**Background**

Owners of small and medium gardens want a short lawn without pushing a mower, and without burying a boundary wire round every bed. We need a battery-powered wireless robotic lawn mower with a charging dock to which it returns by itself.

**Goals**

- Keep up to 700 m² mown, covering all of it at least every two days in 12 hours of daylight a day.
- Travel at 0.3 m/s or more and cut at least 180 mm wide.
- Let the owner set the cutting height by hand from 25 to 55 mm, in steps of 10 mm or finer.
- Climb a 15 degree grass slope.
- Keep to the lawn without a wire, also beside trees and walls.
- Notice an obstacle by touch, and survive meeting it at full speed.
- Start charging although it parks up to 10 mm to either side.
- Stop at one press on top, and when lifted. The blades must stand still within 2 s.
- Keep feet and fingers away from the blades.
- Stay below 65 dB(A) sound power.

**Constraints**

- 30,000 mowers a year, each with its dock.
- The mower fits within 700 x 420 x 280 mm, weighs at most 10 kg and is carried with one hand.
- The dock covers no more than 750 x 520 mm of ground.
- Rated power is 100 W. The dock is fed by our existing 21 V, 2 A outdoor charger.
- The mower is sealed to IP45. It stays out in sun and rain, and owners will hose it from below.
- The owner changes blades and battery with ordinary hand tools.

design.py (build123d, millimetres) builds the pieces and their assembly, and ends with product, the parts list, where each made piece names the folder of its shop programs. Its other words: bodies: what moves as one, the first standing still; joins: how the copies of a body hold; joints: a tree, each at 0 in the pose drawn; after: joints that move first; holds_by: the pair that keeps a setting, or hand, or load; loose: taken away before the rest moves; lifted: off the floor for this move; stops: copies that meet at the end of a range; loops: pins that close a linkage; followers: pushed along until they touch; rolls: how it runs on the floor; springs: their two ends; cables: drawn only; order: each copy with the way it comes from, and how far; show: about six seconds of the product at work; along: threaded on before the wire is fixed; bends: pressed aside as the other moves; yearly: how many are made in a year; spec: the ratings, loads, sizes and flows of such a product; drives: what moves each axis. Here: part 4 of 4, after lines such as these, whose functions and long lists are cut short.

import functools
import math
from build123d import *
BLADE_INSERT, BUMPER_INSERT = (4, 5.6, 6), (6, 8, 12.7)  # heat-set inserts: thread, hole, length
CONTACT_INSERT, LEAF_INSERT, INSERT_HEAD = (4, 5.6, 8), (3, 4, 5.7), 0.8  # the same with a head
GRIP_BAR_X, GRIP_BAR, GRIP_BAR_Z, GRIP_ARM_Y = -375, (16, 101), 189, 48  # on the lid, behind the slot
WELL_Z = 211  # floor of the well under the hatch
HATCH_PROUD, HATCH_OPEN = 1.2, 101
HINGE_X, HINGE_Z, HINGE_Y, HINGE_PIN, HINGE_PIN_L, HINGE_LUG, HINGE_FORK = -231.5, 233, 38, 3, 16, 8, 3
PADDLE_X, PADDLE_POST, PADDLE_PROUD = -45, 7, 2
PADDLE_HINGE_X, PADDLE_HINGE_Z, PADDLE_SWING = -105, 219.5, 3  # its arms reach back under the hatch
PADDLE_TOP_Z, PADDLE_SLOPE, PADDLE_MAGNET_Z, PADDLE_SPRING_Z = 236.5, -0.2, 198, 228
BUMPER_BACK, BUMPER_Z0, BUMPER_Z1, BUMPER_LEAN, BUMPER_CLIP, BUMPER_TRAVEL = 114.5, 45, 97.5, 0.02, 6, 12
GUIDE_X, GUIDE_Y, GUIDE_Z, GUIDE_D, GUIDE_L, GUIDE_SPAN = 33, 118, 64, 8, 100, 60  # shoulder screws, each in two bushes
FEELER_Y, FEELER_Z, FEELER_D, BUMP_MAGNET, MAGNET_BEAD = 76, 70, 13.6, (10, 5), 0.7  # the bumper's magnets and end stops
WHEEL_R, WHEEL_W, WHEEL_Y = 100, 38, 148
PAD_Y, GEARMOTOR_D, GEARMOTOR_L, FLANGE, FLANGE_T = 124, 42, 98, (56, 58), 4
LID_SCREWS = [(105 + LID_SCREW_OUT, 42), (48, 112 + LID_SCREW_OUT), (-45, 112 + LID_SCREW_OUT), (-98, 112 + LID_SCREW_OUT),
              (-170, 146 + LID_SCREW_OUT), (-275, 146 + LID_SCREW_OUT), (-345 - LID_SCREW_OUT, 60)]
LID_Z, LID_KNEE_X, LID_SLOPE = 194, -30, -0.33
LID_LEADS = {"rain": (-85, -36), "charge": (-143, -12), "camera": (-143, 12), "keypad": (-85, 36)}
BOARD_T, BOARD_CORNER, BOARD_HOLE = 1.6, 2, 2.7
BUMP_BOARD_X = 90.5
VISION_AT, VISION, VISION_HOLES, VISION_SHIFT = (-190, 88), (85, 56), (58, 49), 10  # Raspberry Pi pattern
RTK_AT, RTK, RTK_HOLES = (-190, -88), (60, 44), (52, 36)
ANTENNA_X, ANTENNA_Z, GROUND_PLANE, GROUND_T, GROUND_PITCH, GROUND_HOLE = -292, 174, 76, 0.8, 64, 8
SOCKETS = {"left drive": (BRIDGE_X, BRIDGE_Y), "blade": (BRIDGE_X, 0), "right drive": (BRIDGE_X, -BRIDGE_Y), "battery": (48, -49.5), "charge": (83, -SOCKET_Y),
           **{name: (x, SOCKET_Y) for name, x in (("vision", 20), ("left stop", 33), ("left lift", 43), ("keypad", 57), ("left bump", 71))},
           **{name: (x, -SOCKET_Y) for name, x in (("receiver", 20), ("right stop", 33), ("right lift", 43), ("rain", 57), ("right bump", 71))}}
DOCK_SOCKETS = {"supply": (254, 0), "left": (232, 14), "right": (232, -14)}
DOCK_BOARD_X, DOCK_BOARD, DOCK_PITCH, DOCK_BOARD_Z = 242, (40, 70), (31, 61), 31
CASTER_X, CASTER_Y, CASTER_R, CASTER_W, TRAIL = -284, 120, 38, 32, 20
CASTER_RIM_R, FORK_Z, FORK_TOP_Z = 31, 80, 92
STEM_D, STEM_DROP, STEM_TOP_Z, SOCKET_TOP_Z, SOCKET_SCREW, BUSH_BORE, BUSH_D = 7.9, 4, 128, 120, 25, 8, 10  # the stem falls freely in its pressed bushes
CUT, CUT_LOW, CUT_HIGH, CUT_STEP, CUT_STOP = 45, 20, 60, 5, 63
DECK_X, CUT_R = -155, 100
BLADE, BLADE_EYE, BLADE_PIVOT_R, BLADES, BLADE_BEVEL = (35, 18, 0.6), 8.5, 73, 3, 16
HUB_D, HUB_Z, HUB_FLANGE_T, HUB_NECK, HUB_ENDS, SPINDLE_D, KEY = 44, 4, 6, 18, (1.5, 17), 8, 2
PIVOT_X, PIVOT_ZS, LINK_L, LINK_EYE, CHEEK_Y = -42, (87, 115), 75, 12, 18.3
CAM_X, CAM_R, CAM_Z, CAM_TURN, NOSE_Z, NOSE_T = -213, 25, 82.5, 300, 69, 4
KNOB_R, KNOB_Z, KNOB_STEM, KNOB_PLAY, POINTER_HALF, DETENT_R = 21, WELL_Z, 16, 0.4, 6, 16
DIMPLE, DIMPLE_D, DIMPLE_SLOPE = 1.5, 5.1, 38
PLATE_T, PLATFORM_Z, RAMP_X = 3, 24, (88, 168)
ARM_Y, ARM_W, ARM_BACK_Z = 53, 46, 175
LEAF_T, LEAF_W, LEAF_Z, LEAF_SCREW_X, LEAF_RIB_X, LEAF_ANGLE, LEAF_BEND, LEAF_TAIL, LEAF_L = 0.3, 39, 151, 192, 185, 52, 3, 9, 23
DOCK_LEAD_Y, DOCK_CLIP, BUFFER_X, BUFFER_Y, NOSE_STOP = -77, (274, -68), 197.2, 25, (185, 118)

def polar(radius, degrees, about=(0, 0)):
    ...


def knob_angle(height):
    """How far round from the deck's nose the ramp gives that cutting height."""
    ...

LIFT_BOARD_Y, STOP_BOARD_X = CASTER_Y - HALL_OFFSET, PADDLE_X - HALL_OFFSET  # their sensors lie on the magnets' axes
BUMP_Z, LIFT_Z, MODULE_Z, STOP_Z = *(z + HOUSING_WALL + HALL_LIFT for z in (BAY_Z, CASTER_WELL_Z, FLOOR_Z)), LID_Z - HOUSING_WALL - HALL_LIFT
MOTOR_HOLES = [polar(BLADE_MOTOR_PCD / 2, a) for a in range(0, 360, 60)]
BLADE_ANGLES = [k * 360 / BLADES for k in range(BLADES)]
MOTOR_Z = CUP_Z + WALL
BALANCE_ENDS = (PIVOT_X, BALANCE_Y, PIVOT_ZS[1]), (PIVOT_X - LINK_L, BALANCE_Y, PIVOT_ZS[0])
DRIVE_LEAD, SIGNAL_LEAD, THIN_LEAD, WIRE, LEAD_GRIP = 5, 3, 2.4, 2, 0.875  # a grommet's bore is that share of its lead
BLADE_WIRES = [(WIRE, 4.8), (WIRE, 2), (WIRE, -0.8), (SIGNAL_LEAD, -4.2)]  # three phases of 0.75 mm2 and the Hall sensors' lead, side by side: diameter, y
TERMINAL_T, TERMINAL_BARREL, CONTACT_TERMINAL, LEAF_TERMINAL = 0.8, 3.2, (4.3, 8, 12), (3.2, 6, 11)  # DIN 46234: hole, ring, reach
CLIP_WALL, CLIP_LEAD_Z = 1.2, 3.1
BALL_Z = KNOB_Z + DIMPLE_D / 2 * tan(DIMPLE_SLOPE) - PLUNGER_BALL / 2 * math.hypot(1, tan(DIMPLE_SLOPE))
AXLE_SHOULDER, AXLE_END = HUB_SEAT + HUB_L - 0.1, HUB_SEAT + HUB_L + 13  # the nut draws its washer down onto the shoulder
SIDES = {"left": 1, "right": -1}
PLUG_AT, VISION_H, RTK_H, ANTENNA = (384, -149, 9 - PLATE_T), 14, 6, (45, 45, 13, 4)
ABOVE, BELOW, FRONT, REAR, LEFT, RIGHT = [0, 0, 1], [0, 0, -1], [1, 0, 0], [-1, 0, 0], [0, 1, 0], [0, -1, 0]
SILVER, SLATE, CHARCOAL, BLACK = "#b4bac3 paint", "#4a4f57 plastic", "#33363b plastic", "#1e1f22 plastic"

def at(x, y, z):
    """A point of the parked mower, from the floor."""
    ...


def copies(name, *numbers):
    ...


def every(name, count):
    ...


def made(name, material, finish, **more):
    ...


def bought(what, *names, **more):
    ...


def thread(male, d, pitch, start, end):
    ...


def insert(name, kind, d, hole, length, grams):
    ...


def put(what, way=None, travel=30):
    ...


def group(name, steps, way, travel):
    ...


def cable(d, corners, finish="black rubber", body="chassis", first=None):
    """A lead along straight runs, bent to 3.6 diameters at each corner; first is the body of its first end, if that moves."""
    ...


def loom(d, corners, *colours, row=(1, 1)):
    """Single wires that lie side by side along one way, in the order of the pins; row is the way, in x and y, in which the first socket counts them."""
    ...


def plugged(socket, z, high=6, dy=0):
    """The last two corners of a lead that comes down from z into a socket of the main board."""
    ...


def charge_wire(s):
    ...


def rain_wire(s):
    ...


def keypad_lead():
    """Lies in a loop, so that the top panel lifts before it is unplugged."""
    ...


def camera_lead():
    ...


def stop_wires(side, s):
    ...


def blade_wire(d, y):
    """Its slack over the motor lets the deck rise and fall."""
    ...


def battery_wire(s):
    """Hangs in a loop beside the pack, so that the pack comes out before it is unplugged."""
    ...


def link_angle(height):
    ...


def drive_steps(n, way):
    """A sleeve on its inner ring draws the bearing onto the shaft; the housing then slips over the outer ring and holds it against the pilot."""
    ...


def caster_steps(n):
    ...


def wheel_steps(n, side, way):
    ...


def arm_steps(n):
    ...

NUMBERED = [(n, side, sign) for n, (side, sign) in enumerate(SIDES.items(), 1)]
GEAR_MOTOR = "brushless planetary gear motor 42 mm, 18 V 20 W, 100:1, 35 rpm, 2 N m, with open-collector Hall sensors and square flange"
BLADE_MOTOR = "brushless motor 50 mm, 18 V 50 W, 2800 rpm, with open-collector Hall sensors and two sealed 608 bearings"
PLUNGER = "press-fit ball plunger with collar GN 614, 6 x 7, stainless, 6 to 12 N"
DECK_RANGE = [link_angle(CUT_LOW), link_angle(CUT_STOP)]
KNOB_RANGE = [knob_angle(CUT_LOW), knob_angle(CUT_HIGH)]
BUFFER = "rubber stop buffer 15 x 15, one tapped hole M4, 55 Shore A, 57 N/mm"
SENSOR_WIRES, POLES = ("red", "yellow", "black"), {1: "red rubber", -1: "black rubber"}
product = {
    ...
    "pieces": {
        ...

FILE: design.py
        **made("Balance spring", "stainless steel 304", "stainless steel"), **made("Bumper spring", "stainless steel 304", "stainless steel"), **made("Paddle spring", "stainless steel 304", "stainless steel"),
        **made("Main board", "FR4", "green"), **made("Hall board", "FR4", "green"), **made("Dock board", "FR4", "green"), **made("Ground plane", "galvanised steel DX51D", "zinc steel"),
        **made("Dock plate", "PP", "#24272d plastic"), **made("Dock tower", "ASA", "#26282b plastic"), **made("Tower face", "ASA", BLACK), **made("Dock arm", "ASA", "#26282b plastic"),
        **made("Dock leaf", "phosphor bronze", "nickel", flexible=True),
        **bought("TAPPING 4.2x13", "Lid screw", "Shell screw", "Skirt screw", "Panel screw", "Socket screw", "Bracket screw", "Knob screw", "Battery screw", "Tower screw", "Clip screw"),
        **bought("TAPPING 4.2x19", "Flange screw"), **bought("TAPPING 4.2x32", "Pod screw"), **bought("TAPPING 2.9x9.5", "Paddle screw", "Cap screw", "Arm screw"),
        **bought("TAPPING 2.2x6.5", "Board screw", "Hall screw", "Module screw", "Antenna screw", "Dock board screw"),
        **bought("ISO7045 M4x8 A2 with locking patch", "Motor screw", "Hub screw", "Disc screw"), **bought("ISO7045 M4x10 A2 with locking patch", "Shield screw"),
        **bought("ISO7045 M4x40 A2 with locking patch", "Buffer screw"), **bought("ISO7045 M4x10 A2", "Contact screw"), **bought("ISO7045 M3x6 A2", "Leaf screw"),
        **bought("spring lock washer M4, DIN 127 B, 4.1 x 7.6 x 0.9, A2", "Contact washer", material="stainless spring steel 301", finish="stainless steel", grams=0.19),
        **bought("spring lock washer M3, DIN 127 B, 3.1 x 6.2 x 0.8, A2", "Leaf washer", material="stainless spring steel 301", finish="stainless steel", grams=0.11),
        **insert("Blade insert", "knurled", *BLADE_INSERT, 0.7), **insert("Bumper insert", "knurled", *BUMPER_INSERT, 2.6),
        **insert("Contact insert", "headed, knurled", *CONTACT_INSERT, 1.1), **insert("Leaf insert", "headed, knurled", *LEAF_INSERT, 0.4),
        **bought("ISO7089 M8", "Wheel washer"), **bought("ISO7040 M8", "Wheel nut"), **bought("DIN6799 5", "Pin clip"), **bought("DIN6799 7", "Stem clip"),
        **bought("ISO2338 3x16", "Hinge pin"), **bought("MAGNET 6x3", "Magnet"), **bought("MAGNET 10x5", "Bumper magnet"), **bought("FOOT 10x3", "Deck buffer"),
        **bought("BEARING 6001", "Bearing outer ring", "Bearing inner ring"),
        **bought("ORING 42x2", "Flange seal"), **bought("ORING 23x2.5", "Chimney seal"), **bought("ORING 55x1.5", "Cup seal"),
        **bought("ORING 28x1.5", "Pilot seal"), **bought("ORING 43x1.5", "Motor seal"),
        **bought("closed-cell EPDM foam cord seal 3.5 mm, spliced endless", "Rim seal", material="foam EPDM", finish="black rubber", grams=6),
        **bought("closed-cell EPDM foam cord seal 3 mm, spliced endless", "Battery seal", material="foam EPDM", finish="black rubber", grams=1),
        **bought("closed-cell EPDM foam cord seal 2.5 mm, spliced endless", "Pod seal", material="foam EPDM", finish="black rubber", grams=0.4),
        **bought("rotary shaft seal 12 x 22 x 7, type AS, nbr", "Shaft seal", material="rubber", finish="black rubber", grams=4.1),
        **bought("split EPDM sealing grommet for an 18 mm hole, three 2 mm wires and a 3 mm cable, 3.5 mm panel", "Motor grommet", material="rubber EPDM", finish="black rubber", grams=2.6),
        **bought("split EPDM sealing grommet for a 12 mm hole, 2.4 mm cable, 3.5 mm panel", "Lead grommet", material="rubber EPDM", finish="black rubber", grams=1.3),
        **bought("split EPDM sealing grommet for a 12 mm hole, two 2 mm wires, 3.5 mm panel", "Twin grommet", material="rubber EPDM", finish="black rubber", grams=1.3),
        **bought("keyed in-line plug and socket IP67, 30 V 3 A", "In-line plug", material="PVC", finish="black plastic", grams=3),
        **bought("bare crimp ring terminal DIN 46234 4-1", "Contact terminal", material="copper", finish="tin", grams=0.6),
        **bought("bare crimp ring terminal DIN 46234 3-1", "Leaf terminal", material="copper", finish="tin", grams=0.5),
        **bought("step-down crimp sleeve, 3 mm to 0.5 mm2", "Rain sleeve", material="copper", finish="tin", grams=0.4),
        **bought("nylon P-clip for a 4 mm cable, M4", "Cable clip", material="PA6", finish="black plastic", grams=0.4),
        **bought("self-adhesive pressure vent 14 mm, membrane on polyester", "Vent", material="PET", finish="white plastic", grams=0.1),
        **bought("self-adhesive EPDM foam pad 30 x 20 x 3", "Battery pad", material="foam EPDM", finish="black rubber", grams=0.3),
        **bought("flanged plain bush 8 x 10 x 7.5, flange 15, plastic", "Upper bush", "Lower bush", material="filled pa6 with solid lubricant", finish="dark grey plastic", grams=0.45),
        **bought("slit clip-in plain bush 8 x 9.6, flange 13, plastic", "Guide bush", material="filled pa6 with solid lubricant", finish="dark grey plastic", grams=0.2),
        **bought(BUFFER, "Buffer plate", material="mild steel", finish="zinc steel", grams=2.3, threads=[thread(False, 4, 0.7, (0, 0, 0), (0, 0, 4))]),
        **bought(BUFFER, "Buffer rubber", material="rubber CR", finish="black rubber", grams=2.8),
        **bought("large or penny washer ISO7093 M3.5, 11 x 0.8, zinc steel", "Paddle washer", material="mild steel", finish="zinc steel", grams=0.5),
        **bought("large or penny washer ISO7093 M4, 12 x 1, zinc steel", "Hub washer", material="mild steel", finish="zinc steel", grams=0.77),
        **bought("parallel key DIN6885 A 2 x 2 x 10, steel C45", "Key", material="steel C45", finish="bright steel", grams=0.3),
        **bought("shoulder screw 8 x 100, M6, head as ISO 7379, stainless, with locking patch", "Guide screw", material="stainless steel 304", finish="stainless steel", grams=47, threads=[thread(True, 6, 1, (0, 0, -2.6), (0, 0, -11))]),
        **bought("low-head shoulder screw 5 x 1, M4, stainless, with locking patch", "Blade screw", material="stainless steel 304", finish="stainless steel", grams=1.6, threads=[thread(True, 4, 0.7, (0, 0, 0), (0, 0, -6))]),
        **bought(PLUNGER, "Plunger body", material="stainless steel 304", finish="stainless steel", grams=0.7),
        **bought(PLUNGER, "Plunger ball", material="hardened steel", finish="hardened steel", grams=0.5),
        **bought(GEAR_MOTOR, "Gear motor case", material="steel", finish="zinc steel", grams=560),
        **bought(GEAR_MOTOR, "Gear motor output", material="hardened steel", finish="bright steel", grams=65, threads=[thread(True, 8, 1.25, (0, 0, AXLE_SHOULDER), (0, 0, AXLE_END))]),
        **bought(BLADE_MOTOR, "Blade motor stator", material="aluminium", finish="aluminium", grams=260, threads=[thread(False, 4, 0.7, (*p, MOTOR_Z), (*p, MOTOR_Z + 7)) for p in MOTOR_HOLES]),
        **bought(BLADE_MOTOR, "Blade motor rotor", material="steel", finish="bright steel", grams=110, threads=[thread(False, 4, 0.7, (0, 0, HUB_ENDS[0] + 0.5), (0, 0, HUB_ENDS[0] + 9))]),
        **bought("lithium-ion battery pack 5S2P 18.5 V 4 Ah with protection board and thermistor", "Battery", material="lithium cells", finish="#2a62b8 plastic", grams=580),
        **bought("membrane keypad, 4 keys and 2 signal lamps, self-adhesive", "Keypad", material="PET", finish="#2c2e33 plastic", grams=4),
        **bought("stereo camera module, USB, 45 mm base, 5 V 1 W", "Camera", material="FR4", finish="black plastic", grams=22),
        **bought("glass window 15 x 1.1, coated", "Lens window", material="glass", finish="clear", grams=0.7),
        **bought("single-board computer 85 x 56 with heat sink, Wi-Fi and Bluetooth, 5 V 6 W", "Vision computer", material="FR4", finish="#1f6b3a plastic", grams=85),
        **bought("RTK GNSS receiver module with radio link, 5 V 1 W", "Receiver", material="FR4", finish="#1f6b3a plastic", grams=25),
        **bought("active dual-band GNSS patch antenna 45 x 45, self-adhesive", "Antenna", material="ceramic", finish="#d9c9a8 plastic", grams=70),
        **bought("sealed 2-pole cable plug with screw collar, 30 V 5 A", "Supply plug", material="PA6", finish="black plastic", grams=14),
    },
    "bodies": {
        "chassis": ["Tub-1"],
        **{f"{side} wheel": [f"{name}-{n}" for name in ("Wheel core", "Tread", "Gear motor output", "Bearing inner ring", "Wheel washer", "Wheel nut")] + [f"{side.title()} cover-1"] for n, side, _ in NUMBERED},
        **{f"{side} fork": [f"Caster fork-{n}", f"Caster stem-{n}", f"Stem clip-{n}", f"Magnet-{n}", f"Pivot pin-{n + 4}", f"Pin clip-{n + 4}"] for n, side, _ in NUMBERED},
        **{f"{side} caster": [f"Caster wheel-{n}", f"Caster tyre-{n}"] for n, side, _ in NUMBERED},
        "lower link": ["Deck link-1"], "upper link": ["Deck link-2"],
        "deck": ["Motor cup-1", "Blade motor stator-1", "Motor seal-1", "Cup seal-1", "Cup cap-1", "Motor grommet-2", "Deck buffer-1", "Blade shield-1", *every("Motor screw", 3), *every("Shield screw", 3),
                 *every("Cap screw", 4), *copies("Pivot pin", 3, 4), *copies("Pin clip", 3, 4)],
        "disc": ["Blade motor rotor-1", "Key-1", "Disc hub-1", "Hub washer-1", "Hub screw-1", "Blade disc-1", *every("Disc screw", 3), *every("Blade insert", BLADES), *every("Blade screw", BLADES)],
        **{f"blade {n}": [f"Blade-{n}"] for n in range(1, BLADES + 1)},
        "knob": ["Height cam-1", "Height knob-1", "Knob screw-1"], "detent": ["Plunger ball-1"], "hatch": ["Hatch-1", "Magnet-5"],
        "paddle": ["Stop paddle-1", *copies("Magnet", 3, 4), "Paddle washer-1", "Paddle screw-1"],
        "bumper": ["Bumper-1", *(copy for name in ("Bumper insert", "Guide screw", "Bumper magnet", "Buffer plate", "Buffer rubber", "Buffer screw") for copy in every(name, 2))],
        "dock": ["Dock plate-1", "Dock board-1", "Tower face-1", "Dock tower-1", "Supply plug-1", *every("Dock board screw", 4), *every("Dock arm", 2), *every("Arm screw", 6),
                 *every("Dock leaf", 2), *every("Leaf insert", 2), *every("Leaf terminal", 2), *every("Leaf washer", 2), *every("Leaf screw", 2), *every("Tower screw", 4), "Cable clip-1", "Clip screw-1"],
    },
    "joins": [
        # The bumper's magnets are pressed past a bead; caster stems and rain studs are knurled. Each sensor's magnet has its marked south pole toward the sensor.
        *[join for n, side, _ in NUMBERED for join in (
            [f"Tread-{n}", f"Wheel core-{n}", "overmould"], [f"{side.title()} cover-1", f"Wheel core-{n}", "snap"], [f"Caster tyre-{n}", f"Caster wheel-{n}", "overmould"],
            [f"Bearing inner ring-{n}", f"Gear motor output-{n}", "press"], [f"Shaft seal-{n}", f"Bearing housing-{n}", "press"],
            [f"Upper bush-{n}", f"Caster socket-{n}", "press"], [f"Lower bush-{n}", f"Caster socket-{n}", "press"], [f"Caster stem-{n}", f"Caster fork-{n}", "press"],
            [f"Magnet-{n}", f"Caster stem-{n}", "glue"], [f"Bumper magnet-{n}", "Bumper-1", "press"], [f"Rain stud-{n}", "Shell-1", "press"], [f"Rain sleeve-{n}", f"Rain stud-{n}", "crimp"],
            [f"Magnet-{n + 2}", "Stop paddle-1", "glue"], [f"Lens window-{n}", "Pod body-1", "glue"])],
        *[[copy, "Blade disc-1", "press"] for copy in every("Blade insert", BLADES)],  # the knurled inserts are melted in
        *[[f"{name} insert-{n}", owner, "press"] for n in (1, 2) for name, owner in (("Bumper", "Bumper-1"), ("Contact", "Shell-1"), ("Leaf", f"Dock arm-{n}"))],
        *[[pin, "Top panel-1", "snap"] for pin in every("Hinge pin", 4)], *[[bush, "Tub-1", "snap"] for bush in every("Guide bush", 4)],
        *[[grommet, "Lid-1", "snap"] for grommet in (*every("Lead grommet", 2), *every("Twin grommet", 2))],
        ["Lead grommet-3", "Pod body-1", "snap"], ["Motor grommet-1", "Tub-1", "snap"], ["Motor grommet-2", "Cup cap-1", "snap"],
        ["Magnet-5", "Hatch-1", "glue"], ["Magnet-6", "Top panel-1", "glue"], ["Plunger body-1", "Top panel-1", "press"], ["Pod badge-1", "Pod cap-1", "glue"], ["Keypad-1", "Top panel-1", "glue"],
        ["Vent-1", "Lid-1", "glue"], ["Antenna-1", "Ground plane-1", "glue"], ["Battery pad-1", "Tub-1", "glue"], ["Deck buffer-1", "Cup cap-1", "glue"],
    ],
    "joints": [
        {"name": "dock", "type": "slide", "on": "chassis", "moves": "dock", "at": at(0, 0, 0), "axis": FRONT, "range": [0, 700], "loose": True},
        *[joint for n, side, sign in NUMBERED for joint in (
            {"name": f"{side} wheel", "type": "hinge", "on": "chassis", "moves": f"{side} wheel", "at": at(0, sign * PAD_Y, WHEEL_R), "axis": LEFT},
            {"name": f"{side} swivel", "type": "turn-slide", "on": "chassis", "moves": f"{side} fork", "at": at(CASTER_X, sign * CASTER_Y, FORK_TOP_Z), "axis": BELOW,
             "range": {"slide": [0, STEM_DROP]}, "holds_by": "load", "lifted": True},
            {"name": f"{side} caster", "type": "hinge", "on": f"{side} fork", "moves": f"{side} caster", "at": at(CASTER_X - TRAIL, sign * CASTER_Y, CASTER_R), "axis": LEFT})],
        {"name": "deck float", "type": "hinge", "on": "chassis", "moves": "lower link", "at": at(PIVOT_X, 0, PIVOT_ZS[0]), "axis": LEFT, "range": DECK_RANGE,
         "after": {"height": KNOB_RANGE[0]}, "holds_by": "load"},
        {"name": "deck level", "type": "hinge", "on": "lower link", "moves": "deck", "at": at(PIVOT_X - LINK_L, 0, PIVOT_ZS[0]), "axis": LEFT},
        {"name": "upper link", "type": "hinge", "on": "chassis", "moves": "upper link", "at": at(PIVOT_X, 0, PIVOT_ZS[1]), "axis": LEFT},
        {"name": "disc", "type": "hinge", "on": "deck", "moves": "disc", "at": at(DECK_X, 0, CUT + MOTOR_Z), "axis": ABOVE},
        *[{"name": f"blade {n}", "type": "hinge", "on": "disc", "moves": f"blade {n}", "at": at(*polar(BLADE_PIVOT_R, a, (DECK_X, 0)), CUT), "axis": ABOVE, "holds_by": "load"} for n, a in enumerate(BLADE_ANGLES, 1)],
        {"name": "height", "type": "hinge", "on": "chassis", "moves": "knob", "at": at(CAM_X, 0, LID_Z), "axis": BELOW, "range": KNOB_RANGE,
         "after": {"deck float": DECK_RANGE[1]}, "holds_by": ["Plunger ball-1", "Height knob-1"]},
        {"name": "detent", "type": "slide", "on": "chassis", "moves": "detent", "at": at(CAM_X + DETENT_R, 0, BALL_Z), "axis": BELOW, "range": [0, DIMPLE]},
        {"name": "hatch", "type": "hinge", "on": "chassis", "moves": "hatch", "at": at(HINGE_X, 0, HINGE_Z), "axis": RIGHT, "range": [0, HATCH_OPEN], "holds_by": "hand"},
        {"name": "stop", "type": "hinge", "on": "chassis", "moves": "paddle", "at": at(PADDLE_HINGE_X, 0, PADDLE_HINGE_Z), "axis": LEFT, "range": [0, PADDLE_SWING]},
        {"name": "bump", "type": "slide", "on": "chassis", "moves": "bumper", "at": at(GUIDE_X, 0, GUIDE_Z), "axis": REAR, "range": [0, BUMPER_TRAVEL]},
    ],
    "loops": [{"between": ["upper link", "deck"], "at": at(PIVOT_X - LINK_L, 0, PIVOT_ZS[1]), "axis": LEFT}],
    "followers": [{"joint": "detent", "between": ["Plunger ball-1", "Height knob-1"], "toward": -1}],
    "stops": [
        {"joint": "deck float", "at": DECK_RANGE[0], "between": ["Motor cup-1", "Height cam-1"]}, {"joint": "deck float", "at": DECK_RANGE[1], "between": ["Deck buffer-1", "Tub-1"]},
        *[{"joint": "height", "at": end, "between": ["Height knob-1", "Top panel-1"]} for end in KNOB_RANGE],
        {"joint": "hatch", "at": 0, "between": ["Hatch-1", "Top panel-1"]}, {"joint": "hatch", "at": HATCH_OPEN, "between": ["Hatch-1", "Top panel-1"]},
        {"joint": "stop", "at": 0, "between": ["Paddle washer-1", "Top panel-1"]}, {"joint": "stop", "at": PADDLE_SWING, "between": ["Stop paddle-1", "Top panel-1"]},
        {"joint": "bump", "at": 0, "between": ["Guide screw-1", "Guide bush-1"]}, {"joint": "bump", "at": BUMPER_TRAVEL, "between": ["Bumper-1", "Tub-1"]},
    ],
    "springs": [
        {"copy": "Balance spring-1", "from": ["chassis", at(*BALANCE_ENDS[0])], "to": ["deck", at(*BALANCE_ENDS[1])]},
        {"copy": "Paddle spring-1", "from": ["chassis", at(PADDLE_X, 0, WELL_Z)], "to": ["paddle", at(PADDLE_X, 0, PADDLE_SPRING_Z)]},
        *[{"copy": f"Bumper spring-{n}", "from": ["chassis", at(GUIDE_X + GUIDE_SPAN, sign * GUIDE_Y, GUIDE_Z)], "to": ["bumper", at(GUIDE_X + GUIDE_L, sign * GUIDE_Y, GUIDE_Z)]} for n, _, sign in NUMBERED],
    ],
    "bends": [pair for n, side, _ in NUMBERED for pair in ([f"Dock leaf-{n}", f"{side.title()} charging blade-1"], [f"Buffer rubber-{n}", "Tub-1"])],
    "rolls": {"along": FRONT, "wheels": [pair for n, side, _ in NUMBERED for pair in ([f"{side} wheel", f"Tread-{n}"], [f"{side} caster", f"Caster tyre-{n}"])]},
    "drives": [
        *[{"joint": f"{side} wheel", "by": [f"Gear motor case-{n}", f"Gear motor output-{n}"], "rated": 2, "peak": 5, "speed": 210} for n, side, _ in NUMBERED],
        {"joint": "disc", "by": ["Blade motor stator-1", "Blade motor rotor-1"], "rated": 0.17, "peak": 0.3, "speed": 16800},
    ],

    # Rails: BATT, 18.5 V (21 V full), 15 A fuse, from the pack; MOTOR, 11 A peak, from BATT through a switch; CHARGE, 21 V 2 A, from the dock's leaves.
    # LOGIC comes from BATT through a latch that the power key closes and the processor opens, or straight from the dock, so that a flat pack is charged too; from it 5 V, 3 A (TPS5430) and 3.3 V, 0.3 A (AMS1117).
    # Left drive, right drive (1.1 A, cut at 2.8 A) and blade motor (3 A, cut at 5 A): a bridge of six MOSFETs each, with shunt and comparator, and a Micro-Fit socket that also takes the motor's three Hall sensors.
    # Each drive has an 8-core lead of 5 mm; the blade motor has three wires of 0.75 mm2 and a 5-core lead. No fan: the tub sheds the heat.
    # Stop paddle: two magnets and two Hall boards, three wires each to sockets "left stop" and "right stop". RUN is a latch that only the start key sets. Either stop signal outside its window
    # (pressed, magnet lost or reversed, wire open or shorted), both casters hanging, or the processor clears it: that opens MOTOR and the high sides, and a 1.5 ohm resistor brakes all three motors.
    # Below 600 rpm the processor closes the low sides, which short the windings: the disc stands within 2 s.
    # Two lift and two bump Hall boards: three wires each to analogue inputs of the STM32G474. Rain studs: two wires to a protected analogue input.
    # Keypad: a 7-core lead for four keys and two lamps. A beeper on the main board warns before the blades start.
    # Vision computer (5 V 1.2 A) and RTK receiver (5 V 0.2 A): a 4-core lead each, supply and serial line. Camera: USB to the vision computer. Antenna: coax to the receiver.
    # Dock: plug of the 21 V 2 A charger, fuse and surge diode on the dock board, one wire to each leaf; each charging blade has one wire to socket "charge".
    # The charger and its mains cord stand apart, and are left out; so are the plug housings at the boards' sockets, and the pack's thermistor stays on its own protection board
    "cables": [
        *[lead for _, side, s in NUMBERED for lead in (
            cable(DRIVE_LEAD, [(0, s * (PAD_Y - GEARMOTOR_L), 90), (0, s * 7, 90), (0, s * 7, 127), (0, s * 81, 127), (0, s * 81, 170), *plugged(f"{side} drive", 170, 10)]),
            *loom(1, [(CASTER_X, s * LIFT_BOARD_Y, LIFT_Z + BOARD_T + 6), (CASTER_X, s * LIFT_BOARD_Y, 160), (-160, s * 95, 164), (SOCKETS[f"{side} lift"][0], s * 95, 162), *plugged(f"{side} lift", 162)], *SENSOR_WIRES, row=(s, 1)),
            *loom(1, [(BUMP_BOARD_X, s * FEELER_Y, BUMP_Z + BOARD_T + 6), (BUMP_BOARD_X, s * FEELER_Y, 90), (SOCKETS[f"{side} bump"][0], s * FEELER_Y, 122), (SOCKETS[f"{side} bump"][0], s * FEELER_Y, 152), *plugged(f"{side} bump", 152)], *SENSOR_WIRES, row=(1, -1)),
            *stop_wires(side, s), *charge_wire(s), *rain_wire(s), battery_wire(s),
            cable(WIRE, [(LEAF_SCREW_X + LEAF_TERMINAL[2], s * ARM_Y, LEAF_Z - TERMINAL_BARREL / 2), (DOCK_SOCKETS[side][0], s * ARM_Y, LEAF_Z - 2), (*DOCK_SOCKETS[side], 70), (*DOCK_SOCKETS[side], DOCK_BOARD_Z + BOARD_T + 7)],
                  POLES[s], "dock"))],
        *[blade_wire(*wire) for wire in BLADE_WIRES], *keypad_lead(), *camera_lead(),
        *[cable(SIGNAL_LEAD, [(x + 15, y, MODULE_Z + high), (x + 15, y, 146), (SOCKETS[socket][0], y, 153), *plugged(socket, 153, 7)])
          for socket, (x, y), high in (("vision", VISION_AT, VISION_H), ("receiver", RTK_AT, RTK_H))],
        cable(2, [(ANTENNA_X, 0, ANTENNA_Z), (ANTENNA_X, 0, 150), (-325, -30, 135), (-315, -75, 135), (-250, -70, 135), (-240, -125, 135), (RTK_AT[0] - 12, -120, 135),
                  (RTK_AT[0] - 12, RTK_AT[1], 135), (RTK_AT[0] - 12, RTK_AT[1], MODULE_Z + RTK_H)]),
        cable(4, [(*DOCK_SOCKETS["supply"], DOCK_BOARD_Z + BOARD_T + 7), (*DOCK_SOCKETS["supply"], 70), (246, DOCK_LEAD_Y + 16, 64), (246, DOCK_LEAD_Y, PLATFORM_Z + CLIP_LEAD_Z), (300, DOCK_LEAD_Y, PLATFORM_Z + CLIP_LEAD_Z),
                  (312, -138, PLATFORM_Z + CLIP_LEAD_Z), (346, -198, 0), (PLUG_AT[0], -200, 0), PLUG_AT], body="dock"),
    ],
    "order": [
        put("Tub-1"), put("Battery pad-1", BELOW, 80), put(copies("Guide bush", 1, 3), REAR, 10), put(copies("Guide bush", 2, 4), FRONT, 10),
        *group("deck", [
            put("Motor cup-1"), put("Motor seal-1", ABOVE, 70), put(["Blade motor stator-1", "Blade motor rotor-1"], ABOVE, 90), put(every("Motor screw", 3), BELOW), put("Cup seal-1", ABOVE),
            *group("cap", [put("Cup cap-1"), put("Deck buffer-1", ABOVE)], ABOVE, 20), put(every("Cap screw", 4), ABOVE), put("Motor grommet-2", ABOVE),
            put("Deck link-1", FRONT), put("Deck bracket-1", FRONT, 50), put("Balance spring-1", ABOVE, 60), put("Deck link-2", ABOVE), put(every("Pivot pin", 4), RIGHT, 50), put(every("Pin clip", 4), REAR, 10)], BELOW, 100),
        put(every("Bracket screw", 4), BELOW), put("Motor grommet-1", ABOVE),
        *drive_steps(1, LEFT), *drive_steps(2, RIGHT), *caster_steps(1), *caster_steps(2),
        put([*every("Hall board", 4), "Vision computer-1", "Receiver-1"], ABOVE, 120), put([*every("Hall screw", 8), *every("Module screw", 8)], ABOVE, 120),
        put("Main board-1", ABOVE, 60), put(every("Board screw", 4), ABOVE, 60), put(["Rim seal-1", "Chimney seal-1"], ABOVE, 60),
        *group("lid", [
            put("Lid-1"), put([*every("Lead grommet", 2), *every("Twin grommet", 2), "Vent-1"], ABOVE), put(copies("Hall board", 5, 6), BELOW, 60), put(copies("Hall screw", 9, 10, 11, 12), BELOW, 60),
            *group("antenna", [put("Ground plane-1"), put("Antenna-1", ABOVE)], BELOW, 60), put(every("Antenna screw", 4), BELOW, 60)], ABOVE, 70),
        put(every("Lid screw", 2 * len(LID_SCREWS)), ABOVE, 80),
        put("Skirt-1", REAR, 320), put(every("Skirt screw", 6), BELOW, 70),
        *group("bumper", [put("Bumper-1"), put([*every("Bumper insert", 2), *every("Bumper magnet", 2)], REAR),
                          *(put([f"Buffer plate-{n}", f"Buffer rubber-{n}"], REAR) for n in (1, 2)), put(every("Buffer screw", 2), FRONT, 60)], FRONT, 40),
        put("Bumper spring-1", LEFT, 80), put("Bumper spring-2", RIGHT, 80), put(every("Guide screw", 2), REAR, GUIDE_L + 15),
        *group("shell", [put("Shell-1"), put(every("Rain stud", 2), ABOVE), put(every("Rain sleeve", 2), BELOW), put(every("Contact insert", 2), BELOW, 50),
                         put(["Left charging blade-1", "Right charging blade-1"], BELOW, 70), *(put(every(f"Contact {name}", 2), BELOW, 50) for name in ("terminal", "washer", "screw"))], ABOVE, 130),
        put(every("Shell screw", 6), ABOVE, 50), put(every("In-line plug", len(LID_LEADS)), ABOVE, 60),
        *group("panel", [
            put("Top panel-1"), put(["Plunger body-1", "Plunger ball-1"], ABOVE, 40), put(["Keypad-1", "Magnet-6"], ABOVE, 40), put("Paddle spring-1", ABOVE, 40),
            *group("paddle", [put("Stop paddle-1"), put(copies("Magnet", 3, 4), BELOW), put("Hinge pin-3", LEFT, 14), put("Hinge pin-4", RIGHT, 14)], ABOVE, 50),
            put("Paddle washer-1", BELOW), put("Paddle screw-1", BELOW),
            *group("pod", [put("Pod body-1"), put(every("Lens window", 2), FRONT), put("Lead grommet-3", ABOVE, 50), put("Camera-1", ABOVE, 40),
                           *group("pod cap", [put("Pod cap-1"), put("Pod seal-1", BELOW, 40), put("Pod badge-1", ABOVE)], ABOVE, 50)], ABOVE, 50),
            put(every("Pod screw", 3), BELOW, 40)], ABOVE, 80),
        put(every("Panel screw", 4), ABOVE, 50), put("Height cam-1", BELOW, 160), put("Height knob-1", ABOVE, 70), put("Knob screw-1", ABOVE, 60),
        *group("hatch", [put("Hatch-1"), put("Magnet-5", BELOW), put("Hinge pin-1", LEFT, 14), put("Hinge pin-2", RIGHT, 14)], ABOVE, 30),
        put("Blade shield-1", BELOW, 40), put(every("Shield screw", 3), BELOW), put("Key-1", FRONT, 4), put("Disc hub-1", BELOW), put("Hub washer-1", BELOW), put("Hub screw-1", BELOW),
        *group("disc", [put("Blade disc-1"), put(every("Blade insert", BLADES), BELOW), put(every("Blade", BLADES), BELOW), put(every("Blade screw", BLADES), BELOW)], BELOW, 30),
        put(every("Disc screw", 3), BELOW),
        put("Battery-1", BELOW, 90), *group("battery cover", [put("Battery cover-1"), put("Battery seal-1", ABOVE)], BELOW, 30), put(every("Battery screw", 4), BELOW),
        *wheel_steps(1, "left", LEFT), *wheel_steps(2, "right", RIGHT),
        *group("dock", [
            put("Dock plate-1"), put("Dock board-1", ABOVE), put(every("Dock board screw", 4), ABOVE), put("Cable clip-1", ABOVE), put("Clip screw-1", ABOVE),
            *group("face", [put("Tower face-1"), *arm_steps(1), *arm_steps(2)], ABOVE, 30), put("Dock tower-1", ABOVE, 220), put(every("Tower screw", 4), ABOVE), put("Supply plug-1", ABOVE)], FRONT, 700),
    ],
    "show": [
        {"move": {"hatch": 70}, "seconds": 0.6}, {"move": {"height": knob_angle(35), "deck float": link_angle(35.1)}, "seconds": 0.8}, {"move": {"hatch": 0}, "seconds": 0.5},
        {"move": {"roll": -600, "dock": 600, "left swivel.turn": 180, "right swivel.turn": -180}, "seconds": 1.8},
        {"move": {"roll": -540, "dock": 540, "left swivel.turn": 0, "right swivel.turn": 0, "disc": -360}, "seconds": 0.5},
        {"move": {"roll": -360, "dock": 360, "disc": -2160}, "seconds": 1.3, "steady": True},
        {"move": {"stop": PADDLE_SWING}, "seconds": 0.3}, {"move": {"stop": 0}, "seconds": 0.3},
    ],
    "spec": {"grams": 8900 + 1400, "volts": 21, "watts": 100, "ip": 45,
             "loads": [*({"joint": f"{side} wheel", "newton_metres": 5} for side in SIDES), {"on": "Lid-1", "newtons": 90, "way": ABOVE, "at": at(GRIP_BAR_X, 0, GRIP_BAR_Z - 4)}]},
}
